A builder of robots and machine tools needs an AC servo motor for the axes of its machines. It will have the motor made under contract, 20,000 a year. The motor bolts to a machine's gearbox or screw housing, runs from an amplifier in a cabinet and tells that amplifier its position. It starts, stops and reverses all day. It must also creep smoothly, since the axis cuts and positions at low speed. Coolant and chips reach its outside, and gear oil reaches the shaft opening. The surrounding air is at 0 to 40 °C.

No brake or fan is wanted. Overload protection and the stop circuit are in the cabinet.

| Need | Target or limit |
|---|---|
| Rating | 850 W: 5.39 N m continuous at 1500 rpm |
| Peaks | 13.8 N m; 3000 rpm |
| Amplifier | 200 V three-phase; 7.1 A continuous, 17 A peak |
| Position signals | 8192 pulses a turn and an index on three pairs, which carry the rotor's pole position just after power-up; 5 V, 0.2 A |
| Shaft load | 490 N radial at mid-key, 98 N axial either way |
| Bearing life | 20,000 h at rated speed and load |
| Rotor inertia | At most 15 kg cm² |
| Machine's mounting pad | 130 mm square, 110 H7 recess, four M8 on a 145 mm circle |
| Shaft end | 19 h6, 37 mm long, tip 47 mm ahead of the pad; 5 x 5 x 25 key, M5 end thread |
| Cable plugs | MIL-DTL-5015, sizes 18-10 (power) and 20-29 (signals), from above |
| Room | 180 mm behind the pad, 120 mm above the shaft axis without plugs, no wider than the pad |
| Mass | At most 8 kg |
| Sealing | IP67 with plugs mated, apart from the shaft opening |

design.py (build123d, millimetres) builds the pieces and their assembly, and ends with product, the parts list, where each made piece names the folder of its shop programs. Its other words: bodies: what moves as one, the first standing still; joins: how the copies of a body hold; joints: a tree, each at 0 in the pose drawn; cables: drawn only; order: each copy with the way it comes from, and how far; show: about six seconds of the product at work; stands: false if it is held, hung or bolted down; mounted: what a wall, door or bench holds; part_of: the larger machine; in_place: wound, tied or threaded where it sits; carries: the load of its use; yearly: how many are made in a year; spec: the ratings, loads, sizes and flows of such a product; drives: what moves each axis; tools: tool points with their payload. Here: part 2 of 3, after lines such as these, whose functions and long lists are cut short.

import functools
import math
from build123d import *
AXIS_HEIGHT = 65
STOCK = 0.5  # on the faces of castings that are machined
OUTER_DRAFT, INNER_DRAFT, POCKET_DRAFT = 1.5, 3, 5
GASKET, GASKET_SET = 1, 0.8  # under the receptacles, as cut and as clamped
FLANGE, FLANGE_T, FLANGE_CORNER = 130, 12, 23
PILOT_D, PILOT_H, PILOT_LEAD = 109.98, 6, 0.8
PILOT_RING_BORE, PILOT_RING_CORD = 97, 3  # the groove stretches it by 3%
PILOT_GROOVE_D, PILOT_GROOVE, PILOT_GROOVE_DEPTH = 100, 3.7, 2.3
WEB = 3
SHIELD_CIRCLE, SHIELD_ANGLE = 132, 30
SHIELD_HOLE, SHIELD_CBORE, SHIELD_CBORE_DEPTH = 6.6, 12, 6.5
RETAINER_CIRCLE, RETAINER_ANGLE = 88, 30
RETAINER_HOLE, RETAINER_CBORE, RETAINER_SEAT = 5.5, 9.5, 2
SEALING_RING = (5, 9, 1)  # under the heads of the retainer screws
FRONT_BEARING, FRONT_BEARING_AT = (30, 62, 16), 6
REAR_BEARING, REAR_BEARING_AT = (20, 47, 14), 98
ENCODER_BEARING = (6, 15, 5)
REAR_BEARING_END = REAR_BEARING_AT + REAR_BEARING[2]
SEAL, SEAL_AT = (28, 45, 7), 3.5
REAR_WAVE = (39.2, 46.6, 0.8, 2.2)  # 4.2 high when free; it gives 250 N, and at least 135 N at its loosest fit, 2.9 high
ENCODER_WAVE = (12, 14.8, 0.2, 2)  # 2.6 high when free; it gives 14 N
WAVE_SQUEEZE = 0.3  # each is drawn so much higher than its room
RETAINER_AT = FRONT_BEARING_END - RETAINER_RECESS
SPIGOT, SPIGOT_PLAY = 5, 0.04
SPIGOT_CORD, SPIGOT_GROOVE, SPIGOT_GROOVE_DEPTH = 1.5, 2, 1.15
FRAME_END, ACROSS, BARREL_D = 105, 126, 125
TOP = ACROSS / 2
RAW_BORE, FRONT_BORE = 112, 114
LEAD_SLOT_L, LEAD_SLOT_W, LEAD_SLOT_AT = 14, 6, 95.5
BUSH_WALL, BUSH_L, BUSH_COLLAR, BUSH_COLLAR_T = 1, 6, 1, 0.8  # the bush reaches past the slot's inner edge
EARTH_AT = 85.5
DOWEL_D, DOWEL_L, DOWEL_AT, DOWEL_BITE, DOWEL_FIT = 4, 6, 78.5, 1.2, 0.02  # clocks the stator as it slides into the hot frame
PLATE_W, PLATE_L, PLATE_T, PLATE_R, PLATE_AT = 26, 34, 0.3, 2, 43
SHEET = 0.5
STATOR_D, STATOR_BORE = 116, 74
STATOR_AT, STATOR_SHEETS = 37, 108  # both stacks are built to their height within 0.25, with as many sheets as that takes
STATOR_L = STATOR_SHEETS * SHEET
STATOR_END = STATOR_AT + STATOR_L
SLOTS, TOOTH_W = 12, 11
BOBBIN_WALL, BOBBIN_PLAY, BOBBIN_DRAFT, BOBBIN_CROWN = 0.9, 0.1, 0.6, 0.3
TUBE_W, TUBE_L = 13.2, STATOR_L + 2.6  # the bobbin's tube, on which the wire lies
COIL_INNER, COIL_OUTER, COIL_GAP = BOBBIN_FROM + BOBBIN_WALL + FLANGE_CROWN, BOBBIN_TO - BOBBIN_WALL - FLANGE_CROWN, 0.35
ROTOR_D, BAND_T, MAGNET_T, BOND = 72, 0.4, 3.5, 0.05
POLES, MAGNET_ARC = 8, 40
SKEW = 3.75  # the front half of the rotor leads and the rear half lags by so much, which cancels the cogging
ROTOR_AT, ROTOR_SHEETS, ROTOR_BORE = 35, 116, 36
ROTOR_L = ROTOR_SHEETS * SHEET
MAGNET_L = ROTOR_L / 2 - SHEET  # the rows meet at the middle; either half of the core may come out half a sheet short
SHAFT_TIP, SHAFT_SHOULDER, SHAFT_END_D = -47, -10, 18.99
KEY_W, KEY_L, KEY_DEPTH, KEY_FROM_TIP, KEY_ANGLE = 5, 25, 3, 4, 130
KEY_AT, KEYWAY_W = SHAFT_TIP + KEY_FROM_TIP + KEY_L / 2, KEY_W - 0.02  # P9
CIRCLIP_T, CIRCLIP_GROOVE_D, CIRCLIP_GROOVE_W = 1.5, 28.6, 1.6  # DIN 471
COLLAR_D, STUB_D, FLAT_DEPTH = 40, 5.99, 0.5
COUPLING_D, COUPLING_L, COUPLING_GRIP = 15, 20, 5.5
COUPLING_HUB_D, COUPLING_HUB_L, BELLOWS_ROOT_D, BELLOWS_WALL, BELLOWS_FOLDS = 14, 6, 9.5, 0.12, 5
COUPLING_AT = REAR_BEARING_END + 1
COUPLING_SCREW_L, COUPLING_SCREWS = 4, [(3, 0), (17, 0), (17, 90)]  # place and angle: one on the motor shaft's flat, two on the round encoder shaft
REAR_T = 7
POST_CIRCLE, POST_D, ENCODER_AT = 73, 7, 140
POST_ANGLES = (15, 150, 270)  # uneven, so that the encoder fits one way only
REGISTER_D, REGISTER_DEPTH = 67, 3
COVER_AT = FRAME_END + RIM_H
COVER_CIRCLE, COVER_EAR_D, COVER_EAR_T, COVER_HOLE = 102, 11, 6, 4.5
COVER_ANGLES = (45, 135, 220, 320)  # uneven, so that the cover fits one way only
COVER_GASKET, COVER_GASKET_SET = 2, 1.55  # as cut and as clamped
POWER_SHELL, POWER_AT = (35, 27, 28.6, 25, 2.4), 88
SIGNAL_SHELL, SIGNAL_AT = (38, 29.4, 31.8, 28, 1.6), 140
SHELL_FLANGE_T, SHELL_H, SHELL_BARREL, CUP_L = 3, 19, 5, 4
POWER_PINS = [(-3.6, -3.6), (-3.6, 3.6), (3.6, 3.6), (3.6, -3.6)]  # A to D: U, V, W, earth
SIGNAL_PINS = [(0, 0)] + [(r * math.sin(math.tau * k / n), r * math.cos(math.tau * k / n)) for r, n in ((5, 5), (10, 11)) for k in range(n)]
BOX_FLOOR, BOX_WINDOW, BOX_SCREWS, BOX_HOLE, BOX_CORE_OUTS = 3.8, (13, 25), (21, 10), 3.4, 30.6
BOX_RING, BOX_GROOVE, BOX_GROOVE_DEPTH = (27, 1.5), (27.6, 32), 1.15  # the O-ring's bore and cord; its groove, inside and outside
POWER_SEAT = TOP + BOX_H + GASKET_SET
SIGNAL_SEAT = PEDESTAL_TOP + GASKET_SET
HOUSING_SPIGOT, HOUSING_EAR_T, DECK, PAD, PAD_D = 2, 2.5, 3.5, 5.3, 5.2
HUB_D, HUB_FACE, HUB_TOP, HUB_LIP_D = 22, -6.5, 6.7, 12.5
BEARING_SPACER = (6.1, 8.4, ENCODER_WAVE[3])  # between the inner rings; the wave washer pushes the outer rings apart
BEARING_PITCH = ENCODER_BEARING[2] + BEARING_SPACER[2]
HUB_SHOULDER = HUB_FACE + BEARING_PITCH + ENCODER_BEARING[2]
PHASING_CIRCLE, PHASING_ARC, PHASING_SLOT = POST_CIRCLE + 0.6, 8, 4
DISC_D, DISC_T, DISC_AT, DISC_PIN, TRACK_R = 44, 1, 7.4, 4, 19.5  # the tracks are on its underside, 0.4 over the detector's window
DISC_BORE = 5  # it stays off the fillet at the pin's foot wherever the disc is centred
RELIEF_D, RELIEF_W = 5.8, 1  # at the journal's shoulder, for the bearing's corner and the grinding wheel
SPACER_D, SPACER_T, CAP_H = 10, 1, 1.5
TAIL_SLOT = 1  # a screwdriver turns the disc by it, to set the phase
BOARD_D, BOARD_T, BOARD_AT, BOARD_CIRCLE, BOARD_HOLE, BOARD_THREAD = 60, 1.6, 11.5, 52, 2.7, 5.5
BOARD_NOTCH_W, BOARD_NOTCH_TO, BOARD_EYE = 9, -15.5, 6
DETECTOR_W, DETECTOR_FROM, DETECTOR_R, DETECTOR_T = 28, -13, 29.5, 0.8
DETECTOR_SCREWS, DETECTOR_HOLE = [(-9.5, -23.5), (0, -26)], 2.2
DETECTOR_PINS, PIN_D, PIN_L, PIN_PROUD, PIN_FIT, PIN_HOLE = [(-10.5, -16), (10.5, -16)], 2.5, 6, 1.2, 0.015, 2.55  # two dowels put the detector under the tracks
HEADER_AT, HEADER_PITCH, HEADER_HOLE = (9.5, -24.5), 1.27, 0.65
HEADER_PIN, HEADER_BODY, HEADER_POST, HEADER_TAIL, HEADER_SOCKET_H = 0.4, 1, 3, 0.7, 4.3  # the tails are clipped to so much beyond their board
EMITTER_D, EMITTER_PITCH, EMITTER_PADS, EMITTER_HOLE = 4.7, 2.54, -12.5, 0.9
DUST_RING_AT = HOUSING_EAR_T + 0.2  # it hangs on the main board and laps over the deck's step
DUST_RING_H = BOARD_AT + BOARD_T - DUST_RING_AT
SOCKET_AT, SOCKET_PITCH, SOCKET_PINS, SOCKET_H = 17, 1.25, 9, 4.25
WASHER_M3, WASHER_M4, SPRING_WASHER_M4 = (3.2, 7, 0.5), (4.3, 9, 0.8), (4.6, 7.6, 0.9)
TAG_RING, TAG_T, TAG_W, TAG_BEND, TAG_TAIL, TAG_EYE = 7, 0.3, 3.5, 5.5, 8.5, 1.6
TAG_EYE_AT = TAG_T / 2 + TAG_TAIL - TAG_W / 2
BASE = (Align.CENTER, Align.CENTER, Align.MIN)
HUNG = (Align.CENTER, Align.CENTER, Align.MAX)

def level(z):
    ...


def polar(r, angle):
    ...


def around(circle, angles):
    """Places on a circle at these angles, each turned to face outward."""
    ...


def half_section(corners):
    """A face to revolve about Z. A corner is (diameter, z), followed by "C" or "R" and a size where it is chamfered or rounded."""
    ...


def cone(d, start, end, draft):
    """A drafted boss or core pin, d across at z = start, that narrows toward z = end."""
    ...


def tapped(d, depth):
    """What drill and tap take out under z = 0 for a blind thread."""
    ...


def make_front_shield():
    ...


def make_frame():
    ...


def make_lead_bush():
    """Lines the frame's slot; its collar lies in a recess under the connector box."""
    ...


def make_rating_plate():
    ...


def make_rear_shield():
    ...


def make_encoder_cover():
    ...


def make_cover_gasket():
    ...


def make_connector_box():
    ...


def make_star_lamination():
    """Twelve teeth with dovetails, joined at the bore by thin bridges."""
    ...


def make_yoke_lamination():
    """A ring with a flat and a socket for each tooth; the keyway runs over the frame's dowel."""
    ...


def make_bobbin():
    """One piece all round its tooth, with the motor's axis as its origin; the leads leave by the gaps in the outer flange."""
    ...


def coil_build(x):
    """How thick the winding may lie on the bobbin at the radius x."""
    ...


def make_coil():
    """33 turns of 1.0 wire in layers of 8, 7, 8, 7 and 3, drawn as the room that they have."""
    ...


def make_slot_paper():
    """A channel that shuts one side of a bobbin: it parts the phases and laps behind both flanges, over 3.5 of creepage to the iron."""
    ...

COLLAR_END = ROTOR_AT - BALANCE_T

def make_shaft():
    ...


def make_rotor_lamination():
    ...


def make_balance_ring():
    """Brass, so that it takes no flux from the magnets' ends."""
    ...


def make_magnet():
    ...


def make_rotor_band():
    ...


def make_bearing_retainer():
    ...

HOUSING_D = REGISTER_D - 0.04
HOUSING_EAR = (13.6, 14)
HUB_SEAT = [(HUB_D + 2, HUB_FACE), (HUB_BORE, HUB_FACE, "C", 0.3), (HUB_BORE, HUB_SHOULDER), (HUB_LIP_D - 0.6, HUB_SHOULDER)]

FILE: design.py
def phasing_slots():
    with BuildSketch() as slots:
        for angle in POST_ANGLES:
            with BuildLine(mode=Mode.PRIVATE) as arc:
                CenterArc((0, 0), PHASING_CIRCLE / 2, angle - PHASING_ARC / 2, PHASING_ARC)
            SlotArc(arc.edge(), PHASING_SLOT)
    return slots.sketch


@functools.cache
def housing_casting():
    board_boss, pad = cone(6.2, DECK, BOARD_AT + STOCK, 2), cone(PAD_D, DECK, PAD + STOCK, POCKET_DRAFT)
    with BuildPart() as casting:
        with BuildSketch(level(-STOCK)) as plan:
            Circle(REGISTER_D / 2 + STOCK)
            with Locations(*around(POST_CIRCLE - 4, POST_ANGLES)):
                RectangleRounded(*HOUSING_EAR, 3)
        extrude(amount=HOUSING_EAR_T + STOCK, taper=INNER_DRAFT)
        add(cone(BOARD_D + 0.2, HOUSING_EAR_T, DECK, POCKET_DRAFT))
        add(cone(REGISTER_D + 0.9, -STOCK, -HOUSING_SPIGOT, INNER_DRAFT))
        revolve(half_section([(0, -HOUSING_SPIGOT), (61, -HOUSING_SPIGOT), (60.4, DECK - WEB, "R", 1), (0, DECK - WEB)]), Axis.Z, mode=Mode.SUBTRACT)
        revolve(half_section([(0, HUB_FACE - STOCK), (HUB_D - 0.6, HUB_FACE - STOCK), (HUB_D, DECK - WEB, "R", 1), (HUB_D + 4, DECK - WEB), (HUB_D + 4, DECK),
                              (HUB_D - 1, DECK), (HUB_D - 1.6, HUB_TOP), (0, HUB_TOP)]), Axis.Z)
        revolve(half_section([(0, HUB_FACE - STOCK), (14.5, HUB_FACE - STOCK), (13.3, HUB_SHOULDER - STOCK), (HUB_LIP_D, HUB_SHOULDER - STOCK), (HUB_LIP_D - 0.2, HUB_TOP), (0, HUB_TOP)]),
                Axis.Z, mode=Mode.SUBTRACT)
        with PolarLocations(BOARD_CIRCLE / 2, 4, 45):
            add(board_boss)
        with Locations(*DETECTOR_SCREWS, *DETECTOR_PINS):
            add(pad)
    return casting.part


def make_encoder_housing():
    thread = tapped(2.5, BOARD_THREAD)
    with BuildPart() as housing:
        add(housing_casting())
        split(bisect_by=level(BOARD_AT), keep=Keep.BOTTOM)
        revolve(half_section([(HOUSING_D, -HOUSING_SPIGOT), (HOUSING_D, 0), (100, 0), (100, -HOUSING_SPIGOT)]), Axis.Z, mode=Mode.SUBTRACT)
        revolve(half_section(HUB_SEAT + [(HUB_SEAT[-1][0], -10), (HUB_SEAT[0][0], -10)]), Axis.Z, mode=Mode.SUBTRACT)
        extrude(phasing_slots(), amount=HOUSING_EAR_T, mode=Mode.SUBTRACT)
        with Locations((0, 0, BOARD_AT)), PolarLocations(BOARD_CIRCLE / 2, 4, 45):
            add(thread, mode=Mode.SUBTRACT)
        for places, hole in ((DETECTOR_SCREWS, 2), (DETECTOR_PINS, PIN_D - PIN_FIT)):
            with Locations((0, 0, PAD)), Locations(*places):
                Cylinder(PAD_D / 2, STOCK, align=BASE, mode=Mode.SUBTRACT)
                Cylinder(hole / 2, PAD, align=HUNG, mode=Mode.SUBTRACT)
    return housing.part


ENCODER_TIP = COUPLING_AT + COUPLING_L - COUPLING_GRIP - ENCODER_AT
ENCODER_TAIL = BOARD_AT + BOARD_T
ENCODER_JOURNAL = ENCODER_BEARING[0] + 0.006  # m5
ENCODER_SHAFT_FRONT = [(0, ENCODER_TIP), (STUB_D, ENCODER_TIP, "C", 0.4), (STUB_D, HUB_FACE - 0.3), (ENCODER_JOURNAL, HUB_FACE), (ENCODER_JOURNAL, HUB_SHOULDER),
                       (8.4, HUB_SHOULDER), (8.4, HUB_SHOULDER + 0.7, "R", 0.3), (SPACER_D, HUB_SHOULDER + 0.7), (SPACER_D, DISC_AT)]
ENCODER_SHAFT_REAR = [(0, ENCODER_TAIL), (DISC_PIN, ENCODER_TAIL, "C", 0.4), (DISC_PIN, DISC_AT, "R", 0.3), (SPACER_D, DISC_AT)]


def make_encoder_shaft():
    with BuildPart() as shaft:
        revolve(half_section(ENCODER_SHAFT_FRONT + ENCODER_SHAFT_REAR[-2::-1]), Axis.Z)
        with BuildSketch(level(HUB_SHOULDER)):
            Circle(ENCODER_JOURNAL)
            Circle(RELIEF_D / 2, mode=Mode.SUBTRACT)
        extrude(amount=-RELIEF_W, mode=Mode.SUBTRACT)
        with Locations((0, 0, ENCODER_TAIL)):
            Box(2 * DISC_PIN, TAIL_SLOT, TAIL_SLOT, align=HUNG, mode=Mode.SUBTRACT)
    return shaft.part


def make_bearing_spacer():
    bore, outside, length = BEARING_SPACER
    with BuildPart() as spacer:
        Cylinder(outside / 2, length, align=BASE)
        Hole(bore / 2)
    return spacer.part


def make_code_disc():
    with BuildPart() as disc:
        Cylinder(DISC_D / 2, DISC_T, align=BASE)
        Hole(DISC_BORE / 2)  # room to centre the tracks within 0.01 under the microscope, before the glue on the step is cured
    return disc.part


SPACER_HOLE = DISC_PIN + 0.1


def make_disc_spacer():
    with BuildPart() as spacer:
        Cylinder(SPACER_D / 2, SPACER_T, align=BASE)
        Hole(SPACER_HOLE / 2)
    return spacer.part


PUSH_ON_BACK = [(9, 0), (9, 0.25), (6.2, 0.25), (DISC_PIN - 0.02, 0.9)]


def make_push_on_ring():
    with BuildPart() as ring:
        revolve(half_section(PUSH_ON_BACK + [(DISC_PIN - 0.02, 0.6), (6.1, 0)]), Axis.Z)
    return ring.part


def make_adhesive_cap():
    """Buries the push-on ring and bonds the spacer to the shaft."""
    with BuildPart() as cap:
        revolve(half_section(PUSH_ON_BACK[:-1] + [(DISC_PIN + 0.04, 0.9), (DISC_PIN + 0.04, CAP_H), (SPACER_D, CAP_H, "R", 0.8), (SPACER_D, 0)]), Axis.Z)
    return cap.part


def make_dust_ring():
    """A ring round the main board, with the arm that holds the emitter over the disc."""
    with BuildPart() as ring:
        revolve(half_section([(BOARD_D + 0.45, 0), (BOARD_D + 2.85, 0), (BOARD_D + 3.1, DUST_RING_H), (BOARD_D + 0.2, DUST_RING_H)]), Axis.Z)
        with BuildSketch(level(DUST_RING_H)):
            with Locations((0, BOARD_NOTCH_TO - 0.2)):
                RectangleRounded(BOARD_NOTCH_W - 0.4, BOARD_D / 2 + BOARD_NOTCH_TO + 0.6, 1, align=(Align.CENTER, Align.MAX))
        extrude(amount=-BOARD_T, taper=1)
        with Locations((0, -TRACK_R)):
            add(cone(EMITTER_D + 2.5, DUST_RING_H - BOARD_T, DUST_RING_H - 3.8, 1))
            Hole(EMITTER_D / 2 + 0.05)
    return ring.part


def header_pins():
    return [(HEADER_AT[0] + (k - 1.5) * HEADER_PITCH, HEADER_AT[1] + (row - 0.5) * HEADER_PITCH) for k in range(4) for row in range(2)]


def main_board_plan():
    with BuildSketch() as plan:
        Circle(BOARD_D / 2)
        with Locations((0, BOARD_NOTCH_TO)):
            RectangleRounded(BOARD_NOTCH_W, BOARD_D, 1, align=(Align.CENTER, Align.MAX), mode=Mode.SUBTRACT)
        Circle(BOARD_EYE / 2, mode=Mode.SUBTRACT)
    return plan.sketch


def make_main_board():
    with BuildPart() as board:
        extrude(main_board_plan(), amount=BOARD_T)
        with PolarLocations(BOARD_CIRCLE / 2, 4, 45):
            Hole(BOARD_HOLE / 2)
        with Locations(*header_pins()):
            Hole(HEADER_HOLE / 2)
        with Locations((0, EMITTER_PADS)), GridLocations(EMITTER_PITCH, 0, 2, 1):
            Hole(EMITTER_HOLE / 2)
    return board.part


def detector_board_plan():
    with BuildSketch() as plan:
        with Locations((0, DETECTOR_FROM)):
            Rectangle(DETECTOR_W, DETECTOR_R, align=(Align.CENTER, Align.MAX))
        Circle(DETECTOR_R, mode=Mode.INTERSECT)
        fillet(plan.vertices(), 1)
    return plan.sketch


def make_detector_board():
    with BuildPart() as board:
        extrude(detector_board_plan(), amount=DETECTOR_T)
        with Locations(*DETECTOR_SCREWS):
            Hole(DETECTOR_HOLE / 2)
        with Locations(*DETECTOR_PINS):
            Hole(PIN_HOLE / 2)
        with Locations(*header_pins()):
            Hole(HEADER_HOLE / 2)
    return board.part


def header_pin_plan():
    with BuildSketch() as plan:
        with Locations(*header_pins()):
            Rectangle(HEADER_PIN, HEADER_PIN)
    return plan.sketch


def make_board_header():
    """Stands on the detector board."""
    with BuildPart() as header:
        with Locations(HEADER_AT):
            Box(4 * HEADER_PITCH, 3, HEADER_BODY, align=BASE)
        extrude(level(HEADER_BODY + HEADER_POST) * header_pin_plan(), amount=-HEADER_POST - HEADER_BODY - DETECTOR_T - HEADER_TAIL)
    return header.part


def make_header_socket():
    """Hangs under the main board and plugs onto the header, so that nothing is soldered over the disc."""
    with BuildPart() as socket:
        with Locations(HEADER_AT):
            Box(4 * HEADER_PITCH + 0.4, 3, HEADER_SOCKET_H, align=HUNG)
        extrude(header_pin_plan(), amount=BOARD_T + HEADER_TAIL)
        extrude(level(-HEADER_SOCKET_H) * header_pin_plan(), amount=HEADER_POST + 0.5, mode=Mode.SUBTRACT)
    return socket.part


def make_emitter():
    """A TO-46 can: its flange lies on z = 0 and its collimating lens looks down; the leads are bent over into the main board."""
    reach = TRACK_R + EMITTER_PADS
    with BuildPart() as emitter:
        revolve(half_section([(0, -4.1), (4.1, -4.1, "R", 1.2), (4.1, -2.8), (EMITTER_D, -2.8), (EMITTER_D, 0), (5.4, 0), (5.4, 1), (0, 1)]), Axis.Z)
        for side in (1, -1):
            with BuildSketch(Plane.YZ.offset(side * EMITTER_PITCH / 2)):
                Polygon((-0.25, 0.9), (0.25, 0.9), (0.25, 2), (reach - 0.25, 2), (reach - 0.25, -BOARD_T - 0.6), (reach + 0.25, -BOARD_T - 0.6), (reach + 0.25, 2.5), (-0.25, 2.5), align=None)
            extrude(amount=0.25, both=True)
    return emitter.part


SOCKET_W = SOCKET_PITCH * (SOCKET_PINS + 2.6)


def make_lead_socket():
    """A shrouded, keyed socket that opens toward +Y."""
    with BuildPart() as socket:
        Box(SOCKET_W, 4.1, SOCKET_H, align=BASE)
        with Locations((0, 0.55, 0.6)):
            Box(SOCKET_W - 1.6, 3, 3, align=BASE, mode=Mode.SUBTRACT)
    return socket.part


def make_lead_plug():
    with BuildPart() as plug:
        with Locations((0, 1.9, 0.6)):
            Box(SOCKET_W - 1.6, 5.7, 3, align=BASE)
        with Locations((0, 3.4, 3.6)):  # the latch's thumb pad
            Box(5, 2.2, 0.6, align=BASE)
    return plug.part


def bellows_side(inset):
    """The folds between the coupling's hubs, so far inside their outer face."""
    pitch = (COUPLING_L - 2 * COUPLING_HUB_L) / (BELLOWS_FOLDS + 0.5)
    root, crest = BELLOWS_ROOT_D - 2 * inset, COUPLING_D - 2 * inset
    folds = [(COUPLING_HUB_L + (k + 0.5) * pitch + inset, COUPLING_HUB_L + (k + 1) * pitch - inset) for k in range(BELLOWS_FOLDS)]
    return [(root, COUPLING_HUB_L), *[corner for a, b in folds for corner in ((root, a), (crest, a), (crest, b), (root, b))], (root, COUPLING_L - COUPLING_HUB_L)]


def make_coupling():
    """The bellows yields along and across the axis and has no backlash: 0.1 of heat growth costs 2 N, 0.06 of offset 9 N."""
    bore, near, far = STUB_D + 0.02, COUPLING_HUB_L, COUPLING_L - COUPLING_HUB_L
    with BuildPart() as coupling:
        revolve(half_section([(bore, 0, "C", 0.6), (COUPLING_HUB_D, 0, "C", 0.3), (COUPLING_HUB_D, near), *bellows_side(0), (COUPLING_HUB_D, far), (COUPLING_HUB_D, COUPLING_L, "C", 0.3),
                              (bore, COUPLING_L, "C", 0.6), (bore, far), *bellows_side(BELLOWS_WALL)[::-1], (bore, near)]), Axis.Z)
        with Locations(*[Rot(0, 0, angle) * Pos(0, 0, z) * Rot(0, 90, 0) for z, angle in COUPLING_SCREWS]):
            Cylinder(3 / 2, COUPLING_D, align=BASE, mode=Mode.SUBTRACT)
    return coupling.part


# ---------------------------------------------------------------- receptacles


def receptacle_flange(shell):
    with BuildSketch() as flange:
        RectangleRounded(shell[0], shell[0], 3.5)
        with GridLocations(shell[1], shell[1], 2, 2):
            Circle(3.2 / 2, mode=Mode.SUBTRACT)
    return flange.sketch


def make_receptacle_shell(shell):
    thread, barrel, top = shell[2], shell[3], SHELL_FLANGE_T + SHELL_H
    with BuildPart() as part:
        extrude(receptacle_flange(shell), amount=SHELL_FLANGE_T)
        revolve(half_section([(0, -SHELL_BARREL), (barrel, -SHELL_BARREL, "C", 0.4), (barrel, SHELL_FLANGE_T), (thread - 1.6, SHELL_FLANGE_T), (thread - 1.6, SHELL_FLANGE_T + 1.5),
                              (thread, SHELL_FLANGE_T + 2.3), (thread, top - 3), (thread - 2, top - 2), (thread - 2, top, "C", 0.3), (0, top)]), Axis.Z)
        revolve(half_section([(0, -SHELL_BARREL), (barrel - 2.4, -SHELL_BARREL), (barrel - 2.4, 7), (thread - 4.2, 7), (thread - 4.2, top), (0, top)]), Axis.Z, mode=Mode.SUBTRACT)
        with Locations((0, 2.1 - thread / 2, 7)):  # the key that clocks the plug
            Box(2, 2, top - 9, align=BASE)
    return part.part


def make_receptacle_insert(shell, pins):
    with BuildPart() as insert:
        with BuildSketch(level(-SHELL_BARREL)):
            Circle(shell[3] / 2 - 1.2)
            with Locations(*pins):
                Circle(shell[4] / 2, mode=Mode.SUBTRACT)
        extrude(amount=SHELL_BARREL + 7)
    return insert.part


def make_contact(shell):
    d, cup = shell[4], -SHELL_BARREL - CUP_L
    with BuildPart() as contact:
        revolve(half_section([(0, cup), (d + 1, cup), (d + 1, -SHELL_BARREL), (d, -SHELL_BARREL), (d, SHELL_FLANGE_T + SHELL_H - 2.5, "R", 0.45 * d), (0, SHELL_FLANGE_T + SHELL_H - 2.5)]), Axis.Z)
    return contact.part


def make_receptacle_gasket(shell):
    with BuildPart() as gasket:
        extrude(receptacle_flange(shell), amount=GASKET)
        Hole(shell[3] / 2 + 0.2)
    return gasket.part


def make_earth_tag():
    with BuildPart() as tag:
        with BuildSketch():
            Circle(TAG_RING / 2)
            Rectangle(TAG_BEND, TAG_W, align=(Align.MIN, Align.CENTER))
            Circle(4.3 / 2, mode=Mode.SUBTRACT)
        extrude(amount=TAG_T)
        with BuildSketch(Plane.YZ.offset(TAG_BEND)):
            Rectangle(TAG_W, TAG_EYE_AT, align=(Align.CENTER, Align.MIN))
            with Locations((0, TAG_EYE_AT)):
                Circle(TAG_W / 2)
                Circle(TAG_EYE / 2, mode=Mode.SUBTRACT)
        extrude(amount=TAG_T / 2, both=True)
    return tag.part


# ---------------------------------------------------------------- standard parts


def make_cap_screw(d, length):
    head, key = {3: (5.5, 2.5), 4: (7, 3), 5: (8.5, 4), 6: (10, 5)}[d]
    with BuildPart() as screw:
        revolve(half_section([(0, -length), (d, -length, "C", 0.1 * d), (d, 0), (head, 0), (head, d, "C", 0.09 * d), (0, d)]), Axis.Z)
        with BuildSketch(level(d)):
            RegularPolygon(key / 2, 6, major_radius=False)
        extrude(amount=-0.55 * d, mode=Mode.SUBTRACT)
    return screw.part


def make_pan_screw(d, length):
    head, high = {2: (4, 1.6), 2.5: (5, 2.1), 3: (5.6, 2.4), 4: (8, 3.1)}[d]
    with BuildPart() as screw:
        revolve(half_section([(0, -length), (d, -length, "C", 0.12 * d), (d, 0), (head, 0), (head, high, "R", 0.55 * high), (0, high)]), Axis.Z)
        with BuildSketch(level(high)):
            Rectangle(d, 0.25 * d)
            Rectangle(0.25 * d, d)
        extrude(amount=-0.55 * high, mode=Mode.SUBTRACT)
    return screw.part


def make_set_screw(d, length):
    with BuildPart() as screw:
        revolve(half_section([(0, -length), (d, -length, "C", 0.12 * d), (d, 0), (0, 0)]), Axis.Z)
        with BuildSketch():
            RegularPolygon(d / 4, 6, major_radius=False)
        extrude(amount=-0.4 * d, mode=Mode.SUBTRACT)
    return screw.part


def make_washer(sizes):
    bore, outside, thickness = sizes
    with BuildPart() as washer:
        Cylinder(outside / 2, thickness, align=BASE)
        Hole(bore / 2)
    return washer.part


def make_spring_washer(sizes):
    """As it sits, pressed flat."""
    ring = make_washer(sizes)
    with BuildPart() as washer:
        add(ring)
        with Locations(Pos(sizes[1] / 2, 0, sizes[2] / 2) * Rot(30, 0, 0)):
            Box(sizes[1] / 2, 0.3, 4 * sizes[2], mode=Mode.SUBTRACT)
    return washer.part


def make_dowel(d, length):
    with BuildPart() as dowel:
        Cylinder(d / 2, length, align=BASE)
        chamfer(dowel.edges().filter_by(GeomType.CIRCLE), 0.1 * d)
    return dowel.part


def ball_track(bearing, play=0):
    """The room that the balls sweep."""
    bore, outside, width = bearing
    return Pos(0, 0, width / 2) * Torus((bore + outside) / 4, 0.14 * (outside - bore) + play, mode=Mode.PRIVATE)


def make_inner_ring(bearing):
    bore, outside, width = bearing
    land, edge = bore + 0.32 * (outside - bore), min(0.06 * width, 1)
    with BuildPart() as ring:
        revolve(half_section([(bore, 0, "C", edge), (land, 0), (land, width), (bore, width, "C", edge)]), Axis.Z)
        add(ball_track(bearing, 0.02), mode=Mode.SUBTRACT)
    return ring.part


def make_outer_ring(bearing):
    """The outer ring with the balls' room and both seals."""
    bore, outside, width = bearing
    lip, land, edge = bore + 0.32 * (outside - bore) + 0.1, outside - 0.3 * (outside - bore), min(0.06 * width, 1)
    with BuildPart() as ring:
        revolve(half_section([(lip, 0.3), (land, 0.3), (land, 0), (outside, 0, "C", edge), (outside, width, "C", edge), (land, width), (land, width - 0.3), (lip, width - 0.3)]), Axis.Z)
        add(ball_track(bearing))
    return ring.part


def make_shaft_seal():
    """Its closed side lies on z = 0; the open side, with the garter spring, faces the machine's oil."""
    shaft, outside, w = SEAL
    case = [(0.93, 0), (1, 0.1), (1, 0.9), (0.93, 1), (0.8, 1), (0.77, 0.95), (0.77, 0.28)]
    lip = [(0.3, 0.28), (0.25, 0.42), (0.3, 0.56), (0.4, 0.62), (0.4, 0.72), (0.3, 0.78), (0.3, 0.95), (0.23, 0.95), (0, 0.72), (0.205, 0.28), (0.22, 0)]
    with BuildPart() as seal:
        revolve(half_section([(shaft + a * (outside - shaft), b * w) for a, b in case] + [(shaft + 2 * a * w, b * w) for a, b in lip]), Axis.Z)
    return seal.part


def make_o_ring(bore, cord):
    with BuildPart() as ring:
        Torus((bore + cord) / 2, cord / 2)
    return ring.part


def wave_edge(d, rise):
    return Edge.make_spline([(*polar(d / 2, a), rise + rise * math.cos(math.radians(3 * a))) for a in range(0, 360, 10)], periodic=True)


def make_wave_washer(sizes):
    bore, outside, thickness, fitted = sizes
    rise = (fitted + WAVE_SQUEEZE - thickness) / 2
    with BuildPart() as washer:
        extrude(Face.make_surface_from_curves(wave_edge(bore, rise), wave_edge(outside, rise)), amount=thickness, dir=(0, 0, 1))
    return washer.part


def make_circlip():
    inner = CIRCLIP_GROOVE_D / 2
    with BuildPart() as clip:
        with BuildSketch() as flat:
            with Locations((0, 0.7)):
                Circle(inner + 2.8)
            with Locations((0, -0.6 * inner)):
                Rectangle(12.2, inner, align=(Align.CENTER, Align.MAX))
            Circle(inner + 5, mode=Mode.INTERSECT)
            Circle(inner, mode=Mode.SUBTRACT)
            Rectangle(4.2, 2 * inner, align=(Align.CENTER, Align.MAX), mode=Mode.SUBTRACT)
            fillet(flat.vertices(), 0.5)
            with Locations((0, -inner - 2.5)), GridLocations(8.2, 0, 2, 1):
                Circle(1, mode=Mode.SUBTRACT)
        extrude(amount=CIRCLIP_T)
    return clip.part


def make_key():
    with BuildPart() as key:
        with BuildSketch():
            SlotOverall(KEY_L, KEY_W)
        extrude(amount=KEY_W)
        chamfer(key.edges().group_by(Axis.Z)[0] + key.edges().group_by(Axis.Z)[-1], 0.3)
    return key.part


# ---------------------------------------------------------------- placing

MOTOR = Plane(origin=(0, 0, AXIS_HEIGHT), x_dir=(-1, 0, 0), z_dir=(0, 1, 0)).location
FORWARD = Rot(180, 0, 0)  # turns a piece to face the shaft end
OUTWARD = Rot(0, 90, 0)  # turns a piece's Z along the radius
BED = (GASKET - GASKET_SET) / 2  # a gasket is drawn into both its faces by its squeeze
FRONT_RING_BORE, REAR_RING_BORE = FRONT_BORE - 2.5, STATOR_D - 2.5  # as stretched on their spigots
RING_BITE = 0.3  # the rings in face grooves are drawn stretched, and so much into the inner wall
HALF_STACK = ROTOR_SHEETS // 2


def axial(station, angle=0, r=0):
    return MOTOR * Rot(0, 0, angle) * Pos(r, 0, station)


def ring_of(station, circle, count, angle):
    return [axial(station, angle + 360 / count * k, circle / 2) for k in range(count)]


def spaced(station, circle, angles):
    return [axial(station, angle, circle / 2) for angle in angles]


def upright(station, height, x=0, y=0):
    return Pos(x, station + y, AXIS_HEIGHT + height)


def corners(across, along):
    return [(sx * across / 2, sy * along / 2) for sx in (-1, 1) for sy in (-1, 1)]


if __name__ == "__main__":
    star_lamination, yoke_lamination, rotor_lamination = make_star_lamination(), make_yoke_lamination(), make_rotor_lamination()
    bobbin, coil, paper, magnet, balance_ring = make_bobbin(), make_coil(), make_slot_paper(), make_magnet(), make_balance_ring()
    shield_screw, retainer_screw, cover_screw, encoder_screw = make_cap_screw(6, 20), make_cap_screw(5, 25), make_cap_screw(4, 12), make_cap_screw(3, 8)
    receptacle_screw, box_screw, board_screw, detector_screw = make_pan_screw(3, 8), make_pan_screw(3, 8), make_pan_screw(2.5, 6), make_pan_screw(2, 4)
    sealing_ring, encoder_washer, detector_pin = make_washer(SEALING_RING), make_washer(WASHER_M3), make_dowel(PIN_D, PIN_L)
    set_screw, power_contact, signal_contact = make_set_screw(3, COUPLING_SCREW_L), make_contact(POWER_SHELL), make_contact(SIGNAL_SHELL)
    encoder_inner, encoder_outer = make_inner_ring(ENCODER_BEARING), make_outer_ring(ENCODER_BEARING)
    board_top, teeth = ENCODER_AT + BOARD_AT + BOARD_T, ring_of(STATOR_AT + STATOR_L / 2, 0, SLOTS, 0)
    assembly = Compound(children=[
        axial(FLANGE_T) * make_frame(),  # Frame-1
        axial(0) * make_front_shield(),  # Front shield-1
        axial(FRAME_END) * make_rear_shield(),  # Rear shield-1
        *[at * FORWARD * shield_screw for at in ring_of(SHIELD_CBORE_DEPTH, SHIELD_CIRCLE, 4, SHIELD_ANGLE)],  # Shield screw
        *[at * shield_screw for at in ring_of(FRAME_END + REAR_T, SHIELD_CIRCLE, 4, SHIELD_ANGLE)],  # Shield screw
        axial(FLANGE_T + SPIGOT / 2) * make_o_ring(FRONT_RING_BORE, SPIGOT_CORD),  # Front O-ring-1
        axial(FRAME_END - SPIGOT / 2) * make_o_ring(REAR_RING_BORE, SPIGOT_CORD),  # Rear O-ring-1
        axial(PILOT_GROOVE_DEPTH - PILOT_H - PILOT_RING_CORD / 2) * make_o_ring(PILOT_GROOVE_D - RING_BITE, PILOT_RING_CORD),  # Pilot O-ring-1
        axial(SEAL_AT) * FORWARD * make_shaft_seal(),  # Shaft seal-1
        upright(PLATE_AT, TOP) * make_rating_plate(),  # Rating plate-1
        *[axial(STATOR_AT + k * SHEET) * star_lamination for k in range(STATOR_SHEETS)],  # Star lamination
        *[axial(STATOR_AT + k * SHEET) * yoke_lamination for k in range(STATOR_SHEETS)],  # Yoke lamination
        upright(DOWEL_AT, STATOR_D / 2 - DOWEL_BITE) * make_dowel(DOWEL_D, DOWEL_L),  # Stator dowel-1
        *[at * bobbin for at in teeth],  # Bobbin
        *[at * coil for at in teeth],  # Coil
        *[at * side * Rot(0, 0, -180 / SLOTS) * paper for at in teeth for side in (Rot(0, 0, 0), FORWARD)],  # Slot paper
        axial(0, KEY_ANGLE) * make_shaft(),  # Shaft-1
        axial(KEY_AT, KEY_ANGLE, SHAFT_END_D / 2 - KEY_DEPTH) * OUTWARD * make_key(),  # Key-1
        *[axial(ROTOR_AT + k * SHEET, KEY_ANGLE) * rotor_lamination for k in range(HALF_STACK)],  # Rotor lamination
        *[axial(ROTOR_AT + (k + 1) * SHEET, KEY_ANGLE) * FORWARD * rotor_lamination for k in range(HALF_STACK, ROTOR_SHEETS)],  # Rotor lamination
        *[axial(station) * balance_ring for station in (COLLAR_END, ROTOR_AT + ROTOR_L)],  # Balance ring
        *[at * magnet for at in ring_of(ROTOR_AT + ROTOR_L / 2 - MAGNET_L, 0, POLES, KEY_ANGLE + SKEW)],  # Magnet
        *[at * magnet for at in ring_of(ROTOR_AT + ROTOR_L / 2, 0, POLES, KEY_ANGLE - SKEW)],  # Magnet
        axial(ROTOR_AT) * make_rotor_band(),  # Rotor band-1
        axial(FRONT_BEARING_AT) * make_inner_ring(FRONT_BEARING),  # Front bearing inner ring-1
        axial(FRONT_BEARING_AT) * make_outer_ring(FRONT_BEARING),  # Front bearing outer ring-1
        axial(FRONT_BEARING_AT - CIRCLIP_T) * make_circlip(),  # Circlip-1
        axial(RETAINER_AT) * make_bearing_retainer(),  # Bearing retainer-1
        *[at * FORWARD * sealing_ring for at in ring_of(RETAINER_SEAT, RETAINER_CIRCLE, 3, RETAINER_ANGLE)],  # Sealing ring
        *[at * FORWARD * retainer_screw for at in ring_of(RETAINER_SEAT - SEALING_RING[2], RETAINER_CIRCLE, 3, RETAINER_ANGLE)],  # Retainer screw
        axial(REAR_BEARING_AT) * make_inner_ring(REAR_BEARING),  # Rear bearing inner ring-1
        axial(REAR_BEARING_AT) * make_outer_ring(REAR_BEARING),  # Rear bearing outer ring-1
        axial(REAR_BEARING_END - WAVE_SQUEEZE / 2) * make_wave_washer(REAR_WAVE),  # Wave washer-1
        upright(LEAD_SLOT_AT, TOP) * make_lead_bush(),  # Lead bush-1

        upright(POWER_AT, TOP + BOX_GROOVE_DEPTH / 2) * make_o_ring(BOX_GROOVE[0] - RING_BITE, BOX_RING[1]),  # Box O-ring-1
        upright(POWER_AT, TOP) * make_connector_box(),  # Connector box-1
        *[upright(POWER_AT, TOP + BOX_FLOOR, *at) * box_screw for at in corners(*BOX_SCREWS)],  # Box screw
        upright(EARTH_AT, TOP) * make_earth_tag(),  # Earth tag-1
        upright(EARTH_AT, TOP + TAG_T) * make_washer(WASHER_M4),  # Earth washer-1
        upright(EARTH_AT, TOP + TAG_T + WASHER_M4[2]) * make_spring_washer(SPRING_WASHER_M4),  # Earth lock washer-1
        upright(EARTH_AT, TOP + TAG_T + WASHER_M4[2] + SPRING_WASHER_M4[2]) * make_pan_screw(4, 6),  # Earth screw-1
        upright(POWER_AT, POWER_SEAT - GASKET + BED) * make_receptacle_gasket(POWER_SHELL),  # Power receptacle gasket-1
        upright(POWER_AT, POWER_SEAT) * make_receptacle_shell(POWER_SHELL),  # Power receptacle shell-1
        upright(POWER_AT, POWER_SEAT) * make_receptacle_insert(POWER_SHELL, POWER_PINS),  # Power receptacle insert-1
        *[upright(POWER_AT, POWER_SEAT, *at) * power_contact for at in POWER_PINS],  # Power contact
        *[upright(POWER_AT, POWER_SEAT + SHELL_FLANGE_T, *at) * receptacle_screw for at in corners(POWER_SHELL[1], POWER_SHELL[1])],  # Receptacle screw
        axial(COUPLING_AT, KEY_ANGLE) * make_coupling(),  # Coupling-1
        *[axial(COUPLING_AT + z, KEY_ANGLE + angle, STUB_D / 2 - FLAT_DEPTH * (z < COUPLING_GRIP) + COUPLING_SCREW_L) * OUTWARD * set_screw for z, angle in COUPLING_SCREWS],  # Coupling screw
        axial(ENCODER_AT) * make_encoder_housing(),  # Encoder housing-1
        *[at * encoder_washer for at in spaced(ENCODER_AT + HOUSING_EAR_T, POST_CIRCLE, POST_ANGLES)],  # Encoder washer
        *[at * encoder_screw for at in spaced(ENCODER_AT + HOUSING_EAR_T + WASHER_M3[2], POST_CIRCLE, POST_ANGLES)],  # Encoder screw
        *[axial(ENCODER_AT + HUB_FACE + k * BEARING_PITCH) * encoder_inner for k in range(2)],  # Encoder bearing inner ring
        *[axial(ENCODER_AT + HUB_FACE + k * BEARING_PITCH) * encoder_outer for k in range(2)],  # Encoder bearing outer ring
        axial(ENCODER_AT + HUB_FACE + ENCODER_BEARING[2]) * make_bearing_spacer(),  # Bearing spacer-1
        axial(ENCODER_AT + HUB_FACE + ENCODER_BEARING[2] - WAVE_SQUEEZE / 2) * make_wave_washer(ENCODER_WAVE),  # Encoder wave washer-1
        axial(ENCODER_AT, KEY_ANGLE) * make_encoder_shaft(),  # Encoder shaft-1
        axial(ENCODER_AT + DISC_AT) * make_code_disc(),  # Code disc-1
        axial(ENCODER_AT + DISC_AT + DISC_T) * make_disc_spacer(),  # Disc spacer-1
        axial(ENCODER_AT + DISC_AT + DISC_T + SPACER_T) * make_push_on_ring(),  # Push-on ring-1
        axial(ENCODER_AT + DISC_AT + DISC_T + SPACER_T) * make_adhesive_cap(),  # Adhesive cap-1
        *[axial(ENCODER_AT + PAD + PIN_PROUD - PIN_L) * Pos(*at) * detector_pin for at in DETECTOR_PINS],  # Detector pin
        axial(ENCODER_AT + PAD) * make_detector_board(),  # Detector board-1
        *[axial(ENCODER_AT + PAD + DETECTOR_T) * Pos(*at) * detector_screw for at in DETECTOR_SCREWS],  # Detector screw
        axial(ENCODER_AT + PAD + DETECTOR_T) * make_board_header(),  # Board header-1
        axial(ENCODER_AT + BOARD_AT) * make_header_socket(),  # Header socket-1
        axial(ENCODER_AT + BOARD_AT) * make_main_board(),  # Main board-1
        *[at * board_screw for at in ring_of(board_top, BOARD_CIRCLE, 4, 45)],  # Board screw
        axial(ENCODER_AT + DUST_RING_AT) * make_dust_ring(),  # Dust ring-1
        axial(board_top) * Pos(0, -TRACK_R) * make_emitter(),  # Emitter-1
        axial(board_top) * Pos(0, SOCKET_AT) * make_lead_socket(),  # Lead socket-1
        axial(board_top) * Pos(0, SOCKET_AT) * make_lead_plug(),  # Lead plug-1
        axial(COVER_AT - (COVER_GASKET - COVER_GASKET_SET) / 2) * make_cover_gasket(),  # Cover gasket-1
        axial(COVER_AT) * make_encoder_cover(),  # Encoder cover-1
        *[at * cover_screw for at in spaced(COVER_AT + COVER_EAR_T, COVER_CIRCLE, COVER_ANGLES)],  # Cover screw
        upright(SIGNAL_AT, SIGNAL_SEAT - GASKET + BED) * make_receptacle_gasket(SIGNAL_SHELL),  # Signal receptacle gasket-1
        upright(SIGNAL_AT, SIGNAL_SEAT) * make_receptacle_shell(SIGNAL_SHELL),  # Signal receptacle shell-1
        upright(SIGNAL_AT, SIGNAL_SEAT) * make_receptacle_insert(SIGNAL_SHELL, SIGNAL_PINS),  # Signal receptacle insert-1
        *[upright(SIGNAL_AT, SIGNAL_SEAT, *at) * signal_contact for at in SIGNAL_PINS],  # Signal contact
        *[upright(SIGNAL_AT, SIGNAL_SEAT + SHELL_FLANGE_T, *at) * receptacle_screw for at in corners(SIGNAL_SHELL[1], SIGNAL_SHELL[1])],  # Receptacle screw
    ])


# ---------------------------------------------------------------- wiring


def spot(r, angle, station):
    x, y = polar(r, angle)
    return [-x, station, AXIS_HEIGHT + y]


def heading(angle, outward=0, around=0, rearward=0):
    (rx, ry), (tx, ty) = polar(outward, angle), polar(around, angle + 90)
    return [-rx - tx, rearward, ry + ty]


def wire(d, colour, points):
    return {"d": d, "finish": colour + " plastic", "through": [["stator", at, way] for at, way in points]}


def jumper(first, last, r, colour):
    """A sleeved link, laced down and varnished, that leaves one coil's rear end, runs over its neighbours and goes down into another."""
    start, end, top = 360 / SLOTS * first, 360 / SLOTS * last, STATOR_END + (TUBE_L - STATOR_L) / 2 + BOBBIN_CROWN + coil_build(r)
    between = [start + 15 + 20 * k for k in range(round((end - start - 30) / 20) + 1)]
    return wire(2, colour, [(spot(r, start, top), heading(start, 0, 1, 0.4)), *[(spot(r, a, STATOR_END + 9), heading(a, 0, 1)) for a in between], (spot(r, end, top), heading(end, 0, 1, -0.4))])


def cup(station, seat, pin):
    return [pin[0], station + pin[1], AXIS_HEIGHT + seat - SHELL_BARREL - CUP_L]


UP, DOWN, FRONT, REAR = [0, 0, 1], [0, 0, -1], [0, -1, 0], [0, 1, 0]
PHASES = [(2, 47.5, "red"), (3, 45, "white"), (4, 42.5, "black")]  # U, V, W: first coil, radius of the jumpers, colour
SLACK_R, SLACK_HIGH, SLACK_PITCH = 10.5, 12, 2.2  # the phase leads lie one above another in the box


def slack(r, first, last, start, end):
    """A clockwise arc in the box, between two angles and two heights over the frame: it lets the receptacle be lifted out and soldered."""
    steps = round((first - last) / 45)
    climb = (end - start) / (r * math.radians(first - last))
    places = [(*polar(r, first + (last - first) * k / steps), start + (end - start) * k / steps) for k in range(steps + 1)]
    return [([x, POWER_AT + y, AXIS_HEIGHT + TOP + z], [y / r, -x / r, climb]) for x, y, z in places]


def swept_to(points, end):
    """Carries a lead on to its solder cup in one arc."""
    arc = Edge.make_tangent_arc(*points[-1], end)
    return points + [(list(arc @ t), list(arc % t)) for t in (0.5, 1)]


def phase_lead(k):
    """From the first coil of a phase, along the frame's bore, up through its slot and round the box to the receptacle."""
    (first, _, colour), side = PHASES[k], k - 1
    angle, height, leave = 360 / SLOTS * first, SLACK_HIGH - k * SLACK_PITCH, -30 - 90 * k
    start = [(spot(COIL_OUTER / math.cos(math.radians(2 * side)), angle + 2 * side, LEAD_SLOT_AT), heading(angle, 1, -0.6 * side))]
    along = [(spot(53, 90 + side * 13, LEAD_SLOT_AT), heading(90, 0, -side))] if side else []
    slot = [([2.5 * side - 1.5, LEAD_SLOT_AT, AXIS_HEIGHT + TOP - depth], UP) for depth in (BUSH_L / 2, 1)]
    (at, (dx, dy, _)), *laid = slack(SLACK_R, 45 - 8 * k, leave + 30 + 30 * k, height, height)
    lifted = slack(SLACK_R, leave + 30 + 30 * k, leave, height, SLACK_HIGH - 0.4 * k)[1:]
    return wire(2, colour, swept_to(start + along + slot + [(at, [dx, dy, 0.3])] + laid + lifted, cup(POWER_AT, POWER_SEAT, POWER_PINS[k])))


def earth_lead():
    """The longest lead in the box, so that it is the last to tear."""
    x, y, z = cup(POWER_AT, POWER_SEAT, POWER_PINS[3])
    tag = [([TAG_BEND, EARTH_AT - TAG_W / 2, AXIS_HEIGHT + TOP + TAG_EYE_AT], [0, -1, -0.4])]
    return wire(2, "green", swept_to(tag + slack(13, -130, -280, 6.4, 14.5) + slack(13, -280, -325, 14.5, 14.5)[1:], [x + POWER_SHELL[4] / 2 + 0.5, y, z + CUP_L / 2]))


def encoder_wire(k, colour, pin):
    """Soldered to the receptacle on the bench; its loop lets the cover stand 40 clear of the board while the plug is put in."""
    x, station, low, high = SOCKET_PITCH * (k - (SOCKET_PINS - 1) / 2), ENCODER_AT + BOARD_AT + BOARD_T + 2.1, AXIS_HEIGHT + 38, AXIS_HEIGHT + 47
    return wire(0.9, colour, [([x, station, AXIS_HEIGHT + SOCKET_AT + 4.75], UP), ([x, station, low - 5], UP), ([x, station - 5, low], FRONT), ([x, COVER_AT + 12, low], FRONT),
                              ([x, COVER_AT + 7.5, (low + high) / 2], UP), ([x, COVER_AT + 12, high], REAR), ([(x + pin[0]) / 2, SIGNAL_AT + pin[1] - 6, high], REAR), (cup(SIGNAL_AT, SIGNAL_SEAT, pin), UP)])


# Supply: the amplifier's U, V and W, 200 V three-phase, 7.1 A rated and 17 A peak, on power contacts A, B and C (23 A), through 1.25 mm2 leads
# to the first coil of each phase; jumpers put four coils in series, and two links close the star. Earth: contact D to the tag on the frame.
# Encoder: 5 V, 0.2 A from the amplifier on two signal contacts, to the main board's plug; A, B and C go back as three pairs, and the ninth wire goes
# to the frame by one of the board's screws. The emitter and the detector board hang on the main board. The index C is set to phase U.
# For a quarter of a second after power-up the same pairs carry the disc's pole tracks U, V and W, so that the amplifier commutates without moving the shaft;
# There is no brake or fan; fuses, overload protection, contactor and stop button are in the amplifier's cabinet.
cables = [
    *[phase_lead(k) for k in range(len(PHASES))],
    *[jumper(first - 3 * k - 3, first - 3 * k, r, colour) for first, r, colour in PHASES for k in range(3)],
    *[jumper(k, k + 1, 41.5, "yellow") for k in (5, 6)],
    earth_lead(),
    *[encoder_wire(k, colour, pin) for k, (colour, pin) in enumerate(zip(("red", "black", "blue", "white", "yellow", "grey", "green", "orange", "brown"),
                                                                         sorted(sorted(SIGNAL_PINS, key=lambda pin: -pin[1])[:SOCKET_PINS])))],
]

# ---------------------------------------------------------------- product


def copies(name, count, first=1):
    return [f"{name}-{k}" for k in range(first, first + count)]


def put(names, way, travel):
    return {"put": names if isinstance(names, list) else [names], "from": way, "travel": travel}


def stacked(name, sheets):
    return {"group": name, "steps": [{"put": sheets[:1]}, *[put(sheet, REAR, 2) for sheet in sheets[1:]]]}


def wound(k):
    """A bobbin is wound on a spindle, and takes a paper on each side."""
    return {"group": f"coil {k + 1}", "steps": [{"put": [BOBBINS[k]]}, {"put": [COILS[k]], "in_place": "wound"},
                                                *[put(PAPERS[2 * k + side], heading(360 / SLOTS * k, 0, way), 8) for side, way in enumerate((-1, 1))]]}


def encoder_bearing(k):
    return [f"Encoder bearing inner ring-{k}", f"Encoder bearing outer ring-{k}"]


def made(name, material, finish):
    return {name: {"folder": name.lower().replace(" ", "_"), "material": material, "finish": finish}}


def bought(name, what, material=None, finish=None, grams=None, **more):
    given = {"bought": what, "material": material, "finish": finish, "grams": grams, **more}
    return {name: {word: value for word, value in given.items() if value}}


BLACK, OLIVE = "#393a42 paint", "#4a4b3a paint"
POWER_UNIT, SIGNAL_UNIT = "sealed box receptacle JL04V-2E18-10PE, IP67 mated, 4 pins, 500 V 23 A", "sealed box receptacle 97F3102E20-29P, IP67 mated, 17 pins, 13 A"
BEARING_6206 = "ball bearing 6206-2RS, 30 x 62 x 16"
BEARING_696 = "ball bearing 696-ZZ MC5, 6 x 15 x 5"  # the wide clearance class keeps some play on the m5 journal, warm too
STAR_STACK, YOKE_STACK, ROTOR_STACK = copies("Star lamination", STATOR_SHEETS), copies("Yoke lamination", STATOR_SHEETS), copies("Rotor lamination", ROTOR_SHEETS)
BOBBINS, COILS, PAPERS, MAGNETS = copies("Bobbin", SLOTS), copies("Coil", SLOTS), copies("Slot paper", 2 * SLOTS), copies("Magnet", 2 * POLES)
POWER_PARTS = ["Power receptacle shell-1", "Power receptacle insert-1", *copies("Power contact", len(POWER_PINS))]
SIGNAL_PARTS = ["Signal receptacle shell-1", "Signal receptacle insert-1", *copies("Signal contact", len(SIGNAL_PINS))]
KEY_WAY = heading(KEY_ANGLE, 1)

product = {
    "name": "AC servo motor, 130 mm flange, 850 W",
    "yearly": 20000,
    "part_of": "robot or machine-tool axis",
    "stands": False,
    "mounted": ["Front shield-1"],
    "pieces": {
        **made("Frame", "aluminium 6063-T6", BLACK),
        **made("Front shield", "aluminium A380", "aluminium"),
        **made("Rear shield", "aluminium A380", BLACK),
        **made("Encoder cover", "aluminium A380", BLACK),
        **made("Connector box", "aluminium A380", BLACK),
        **made("Rating plate", "aluminium 1050-H14", "aluminium"),
        **made("Star lamination", "electrical steel M400-50A", "steel"),
        **made("Yoke lamination", "electrical steel M400-50A", "steel"),
        **made("Bobbin", "PA6-GF30 V0", "#d8cf9c plastic"),
        **made("Shaft", "steel C45", "bright steel"),
        **made("Rotor lamination", "electrical steel M400-50A", "steel"),
        **made("Balance ring", "brass C260", "brass"),
        **made("Bearing retainer", "structural steel S355", "zinc steel"),
        **made("Encoder housing", "aluminium A380", "aluminium"),
        **made("Encoder shaft", "stainless steel 303", "stainless steel"),
        **made("Bearing spacer", "stainless steel 303", "stainless steel"),
        **made("Disc spacer", "aluminium 5052-H32", "aluminium"),
        **made("Dust ring", "PBT-GF30", "black plastic"),
        **made("Main board", "FR4", "green"),
        **made("Detector board", "FR4", "green"),
        **made("Cover gasket", "rubber NBR", "black rubber"),
        **made("Lead bush", "rubber NBR", "black rubber"),
        **bought("Coil", "enamelled copper winding wire, class F, 1.0, 33 turns", "copper", "copper", 35),  # the wire is bought, and wound on the bobbin
        **bought("Slot paper", "formed slot insulation, aramid paper 0.25, class F, channel 12 x 3, cut to 61", "aramid paper", "#e8e2c8 plastic", 0.27),
        **bought("Magnet", f"neodymium arc magnet N42SH, {MAGNET_ARC} deg x {MAGNET_T} x {MAGNET_L}", "neodymium", "nickel", 18),
        **bought("Rotor band", "glass banding tape 0.13 in epoxy, three layers", "glass fibre", "#c9b26a plastic", 9),  # the tape is bought, and wound and cured on the rotor
        **bought("Front bearing inner ring", BEARING_6206, "bearing steel", "bright steel", 65),
        **bought("Front bearing outer ring", BEARING_6206, "bearing steel", "bright steel", 135),
        **bought("Rear bearing inner ring", "BEARING 6204", grams=33),
        **bought("Rear bearing outer ring", "BEARING 6204", grams=73),
        **bought("Encoder bearing inner ring", BEARING_696, "bearing steel", "bright steel"),
        **bought("Encoder bearing outer ring", BEARING_696, "bearing steel", "bright steel"),
        **bought("Circlip", "shaft circlip DIN 471 30 x 1.5, groove 28.6 x 1.6", "spring steel", "blackened spring steel", 3.2, flexible=True),
        **bought("Wave washer", "wave spring washer for bearing 6204, 46.6 x 39.2 x 0.8, 4.2 high when free, 250 N at 2.2, at least 135 N at 2.9", "spring steel", "bright steel", 3.1, flexible=True),
        **bought("Encoder wave washer", "wave spring washer for bearing 696, 14.8 x 12 x 0.2, 14 N", "spring steel", "bright steel", 0.1, flexible=True),
        **bought("Key", "parallel key DIN6885 A 5 x 5 x 25, steel C45", "steel C45", "bright steel", 4.7),
        **bought("Shaft seal", "rotary shaft seal 28 x 45 x 7, type A, nbr", "rubber", "black rubber", 15),
        **bought("Front O-ring", "O-ring 110 x 1.5, NBR 70", "rubber", "black rubber", 0.8),
        **bought("Rear O-ring", "O-ring 112 x 1.5, NBR 70", "rubber", "black rubber", 0.8),
        **bought("Pilot O-ring", f"O-ring {PILOT_RING_BORE} x {PILOT_RING_CORD}, NBR 70", "rubber", "black rubber", 2.8),
        **bought("Box O-ring", f"O-ring {BOX_RING[0]} x {BOX_RING[1]}, NBR 70", "rubber", "black rubber", 0.2),
        **bought("Sealing ring", "flat sealing ring DIN 7603 5 x 9 x 1, copper, for M5", "copper", "copper", 0.4),
        **bought("Stator dowel", f"ISO2338 {DOWEL_D}x{DOWEL_L}"),
        **bought("Detector pin", f"ISO2338 {PIN_D}x{PIN_L}"),
        # All screws but the earth screw carry a patch of thread-locker
        **bought("Shield screw", "ISO4762 M6x20", finish="blackened steel"),
        **bought("Retainer screw", "ISO4762 M5x25", finish="blackened steel"),
        **bought("Cover screw", "ISO4762 M4x12", finish="blackened steel"),
        **bought("Encoder screw", "ISO4762 M3x8"),
        **bought("Encoder washer", "ISO7089 M3"),
        **bought("Receptacle screw", "ISO7045 M3x8", finish="brass"),  # steel, zinc-plated and yellow-passivated
        **bought("Box screw", "ISO7045 M3x8"),
        **bought("Earth screw", "ISO7045 M4x6"),
        **bought("Earth washer", "ISO7089 M4"),
        **bought("Earth lock washer", "spring lock washer M4, DIN 127 B, 4.1 x 7.6 x 0.9", "spring steel", "zinc steel", 0.19),
        **bought("Board screw", "ISO7045 M2.5x6"),
        **bought("Detector screw", "ISO7045 M2x4"),
        **bought("Coupling screw", f"ISO4026 M3x{COUPLING_SCREW_L}"),
        **bought("Earth tag", "solder tag M4, tail bent up 90 deg", "brass, tinned", "tin", 0.15),
        **bought("Coupling", "metal bellows coupling 15 x 20, bores 6 and 6, 0.5 N m, 20 N/mm along and 150 N/mm across the axis", "aluminium hubs, stainless bellows", "stainless steel", 5.5,
                 threads=[{"male": False, "d": 3, "pitch": 0.5, "from": [*polar(COUPLING_HUB_D / 2, angle), z], "to": [*polar(STUB_D / 2, angle), z]} for z, angle in COUPLING_SCREWS]),
        # The detector makes four pulses of each line, 8192 a turn
        **bought("Code disc", "glass code disc 44 x 1, 2048 lines, index and U, V, W tracks for 8 poles", "glass", "clear", 3.8),
        **bought("Adhesive cap", "epoxy adhesive for 130 C, poured", "epoxy", "#c9b26a plastic", 0.1),
        **bought("Push-on ring", "push-on retaining ring for a 4 mm shaft", "spring steel", "blackened spring steel", 0.1),
        **bought("Emitter", "infrared point-source LED with collimating lens, TO-46, 850 nm, 20 mA, 4 mm beam parallel within 1.2 deg, 125 C", "glass and steel", "nickel", 0.3),
        **bought("Board header", "pin header 2x4, 1.27 mm pitch, straight", "brass", "black plastic", 0.1),
        **bought("Header socket", "pin header, female 2x4, 1.27 mm pitch, 4.3 mm high", "brass", "black plastic", 0.15),
        **bought("Lead socket", "board socket JST SM09B-GHS-TB, 9 pins, keyed", "PA6", "white plastic", 0.3),
        **bought("Lead plug", "cable plug JST GHR-09V-S, 9 pins, latching", "PA6", "white plastic", 0.2),
        **bought("Power receptacle shell", POWER_UNIT, "aluminium", OLIVE, 18),
        **bought("Power receptacle insert", POWER_UNIT, "resin with rubber seals", "black plastic", 7),
        **bought("Power contact", POWER_UNIT, "brass", "silver", 1.4),
        **bought("Power receptacle gasket", "flange gasket for shell 18, 1 mm", "rubber", "black rubber", 0.8),
        **bought("Signal receptacle shell", SIGNAL_UNIT, "aluminium", OLIVE, 21),
        **bought("Signal receptacle insert", SIGNAL_UNIT, "resin with rubber seals", "black plastic", 9),
        **bought("Signal contact", SIGNAL_UNIT, "brass", "silver", 0.6),
        **bought("Signal receptacle gasket", "flange gasket for shell 20, 1 mm", "rubber", "black rubber", 0.9),
    },
    "bodies": {
        "stator": ["Frame-1"],
        "rotor": ["Shaft-1", "Key-1", *ROTOR_STACK, *copies("Balance ring", 2), *MAGNETS, "Rotor band-1", "Front bearing inner ring-1", "Circlip-1", "Rear bearing inner ring-1",
                  "Coupling-1", *copies("Coupling screw", 3), "Encoder shaft-1", *copies("Encoder bearing inner ring", 2), "Bearing spacer-1",
                  "Code disc-1", "Disc spacer-1", "Push-on ring-1", "Adhesive cap-1"],
    },
    "joins": [
        *[[a, b, "glue"] for stack in (STAR_STACK, YOKE_STACK, ROTOR_STACK) for a, b in zip(stack, stack[1:])],  # bonding varnish
        *[[star, yoke, "press"] for star, yoke in zip(STAR_STACK, YOKE_STACK)],
        *[[sheet, "Frame-1", "press"] for sheet in YOKE_STACK[3:]],  # shrunk in; the first three lie in the relief at the shoulder
        ["Stator dowel-1", "Frame-1", "press"],
        *[[bobbin, STAR_STACK[STATOR_SHEETS // 2], "glue"] for bobbin in BOBBINS],  # impregnating varnish, on all the sheets
        *[[paper, BOBBINS[k // 2], "glue"] for k, paper in enumerate(PAPERS)],  # impregnating varnish
        *[[coil, bobbin, "tie"] for coil, bobbin in zip(COILS, BOBBINS)],
        *[[part, "Shaft-1", "press"] for part in (*ROTOR_STACK, *copies("Balance ring", 2), "Key-1", "Front bearing inner ring-1", "Rear bearing inner ring-1")],
        *[[magnet, other, "glue"] for k, magnet in enumerate(MAGNETS)
          for other in (ROTOR_STACK[HALF_STACK // 2 + k // POLES * HALF_STACK], "Rotor band-1")],  # each is bonded to all the sheets under it
        ["Shaft seal-1", "Front shield-1", "press"],
        ["Pilot O-ring-1", "Front shield-1", "press"],  # stretched over the groove's inner wall
        ["Rating plate-1", "Frame-1", "glue"],
        ["Cover gasket-1", "Encoder cover-1", "glue"],  # by its adhesive back
        *[[ring, "Encoder shaft-1", "press"] for ring in (*copies("Encoder bearing inner ring", 2), "Push-on ring-1")],  # the push-on ring bites with its teeth
        *[[ring, "Encoder housing-1", "glue"] for ring in copies("Encoder bearing outer ring", 2)],  # cured under the wave washer's preload
        ["Code disc-1", "Encoder shaft-1", "glue"],  # on the step; the bore stays dry, so that shrinking glue can't pull it off centre
        ["Disc spacer-1", "Code disc-1", "glue"],
        *[["Adhesive cap-1", part, "glue"] for part in ("Disc spacer-1", "Push-on ring-1", "Encoder shaft-1")],
        *[[pin, "Encoder housing-1", "press"] for pin in copies("Detector pin", 2)],
        ["Dust ring-1", "Main board-1", "glue"],
        ["Emitter-1", "Dust ring-1", "glue"],
        *[[part, "Main board-1", "solder"] for part in ("Emitter-1", "Header socket-1", "Lead socket-1")],
        ["Board header-1", "Detector board-1", "solder"],
        ["Lead plug-1", "Lead socket-1", "press"],  # it is held by its latch
    ],
    "joints": [{"name": "shaft", "type": "hinge", "on": "stator", "moves": "rotor", "at": [0, 0, AXIS_HEIGHT], "axis": FRONT}],
    "drives": [{"joint": "shaft", "by": ["Coil-1", "Magnet-1"], "rated": 5.39, "peak": 13.8, "speed": 18000, "brake": False}],
    "tools": [{"on": "Shaft-1", "at": [0, KEY_AT, AXIS_HEIGHT], "payload_kg": 50}],
    "carries": [{"on": ["Shaft-1"], "newtons": 490}],
    "cables": cables,
    "order": [
        stacked("star", STAR_STACK), stacked("yoke", YOKE_STACK), stacked("rotor core", ROTOR_STACK), *[wound(k) for k in range(SLOTS)],
        {"group": "stator", "steps": [{"put": ["@star"]}, *[put(f"@coil {k + 1}", heading(360 / SLOTS * k, 1), 16) for k in range(SLOTS)], put("@yoke", FRONT, 65)]},
        {"group": "rotor", "steps": [
            {"put": ["Shaft-1"]}, put("Balance ring-1", REAR, 95), put("@rotor core", REAR, 90), put("Balance ring-2", REAR, 32),
            *[put(magnet, heading(KEY_ANGLE + (SKEW if k < POLES else -SKEW) + 360 / POLES * k, 1), 12) for k, magnet in enumerate(MAGNETS)],
            {"put": ["Rotor band-1"], "in_place": "wound"},
            put("Bearing retainer-1", FRONT, 75), put(["Front bearing inner ring-1", "Front bearing outer ring-1"], FRONT, 72), put("Circlip-1", FRONT, 55),
            put(["Rear bearing inner ring-1", "Rear bearing outer ring-1"], REAR, 27),
            put("Front shield-1", FRONT, 72), put(copies("Sealing ring", 3), FRONT, 10), put(copies("Retainer screw", 3), FRONT, 35), put("Front O-ring-1", REAR, 115)]},
        {"group": "rear shield", "steps": [{"put": ["Rear shield-1"]}, put("Rear O-ring-1", FRONT, 10), put("Wave washer-1", FRONT, 18)]},
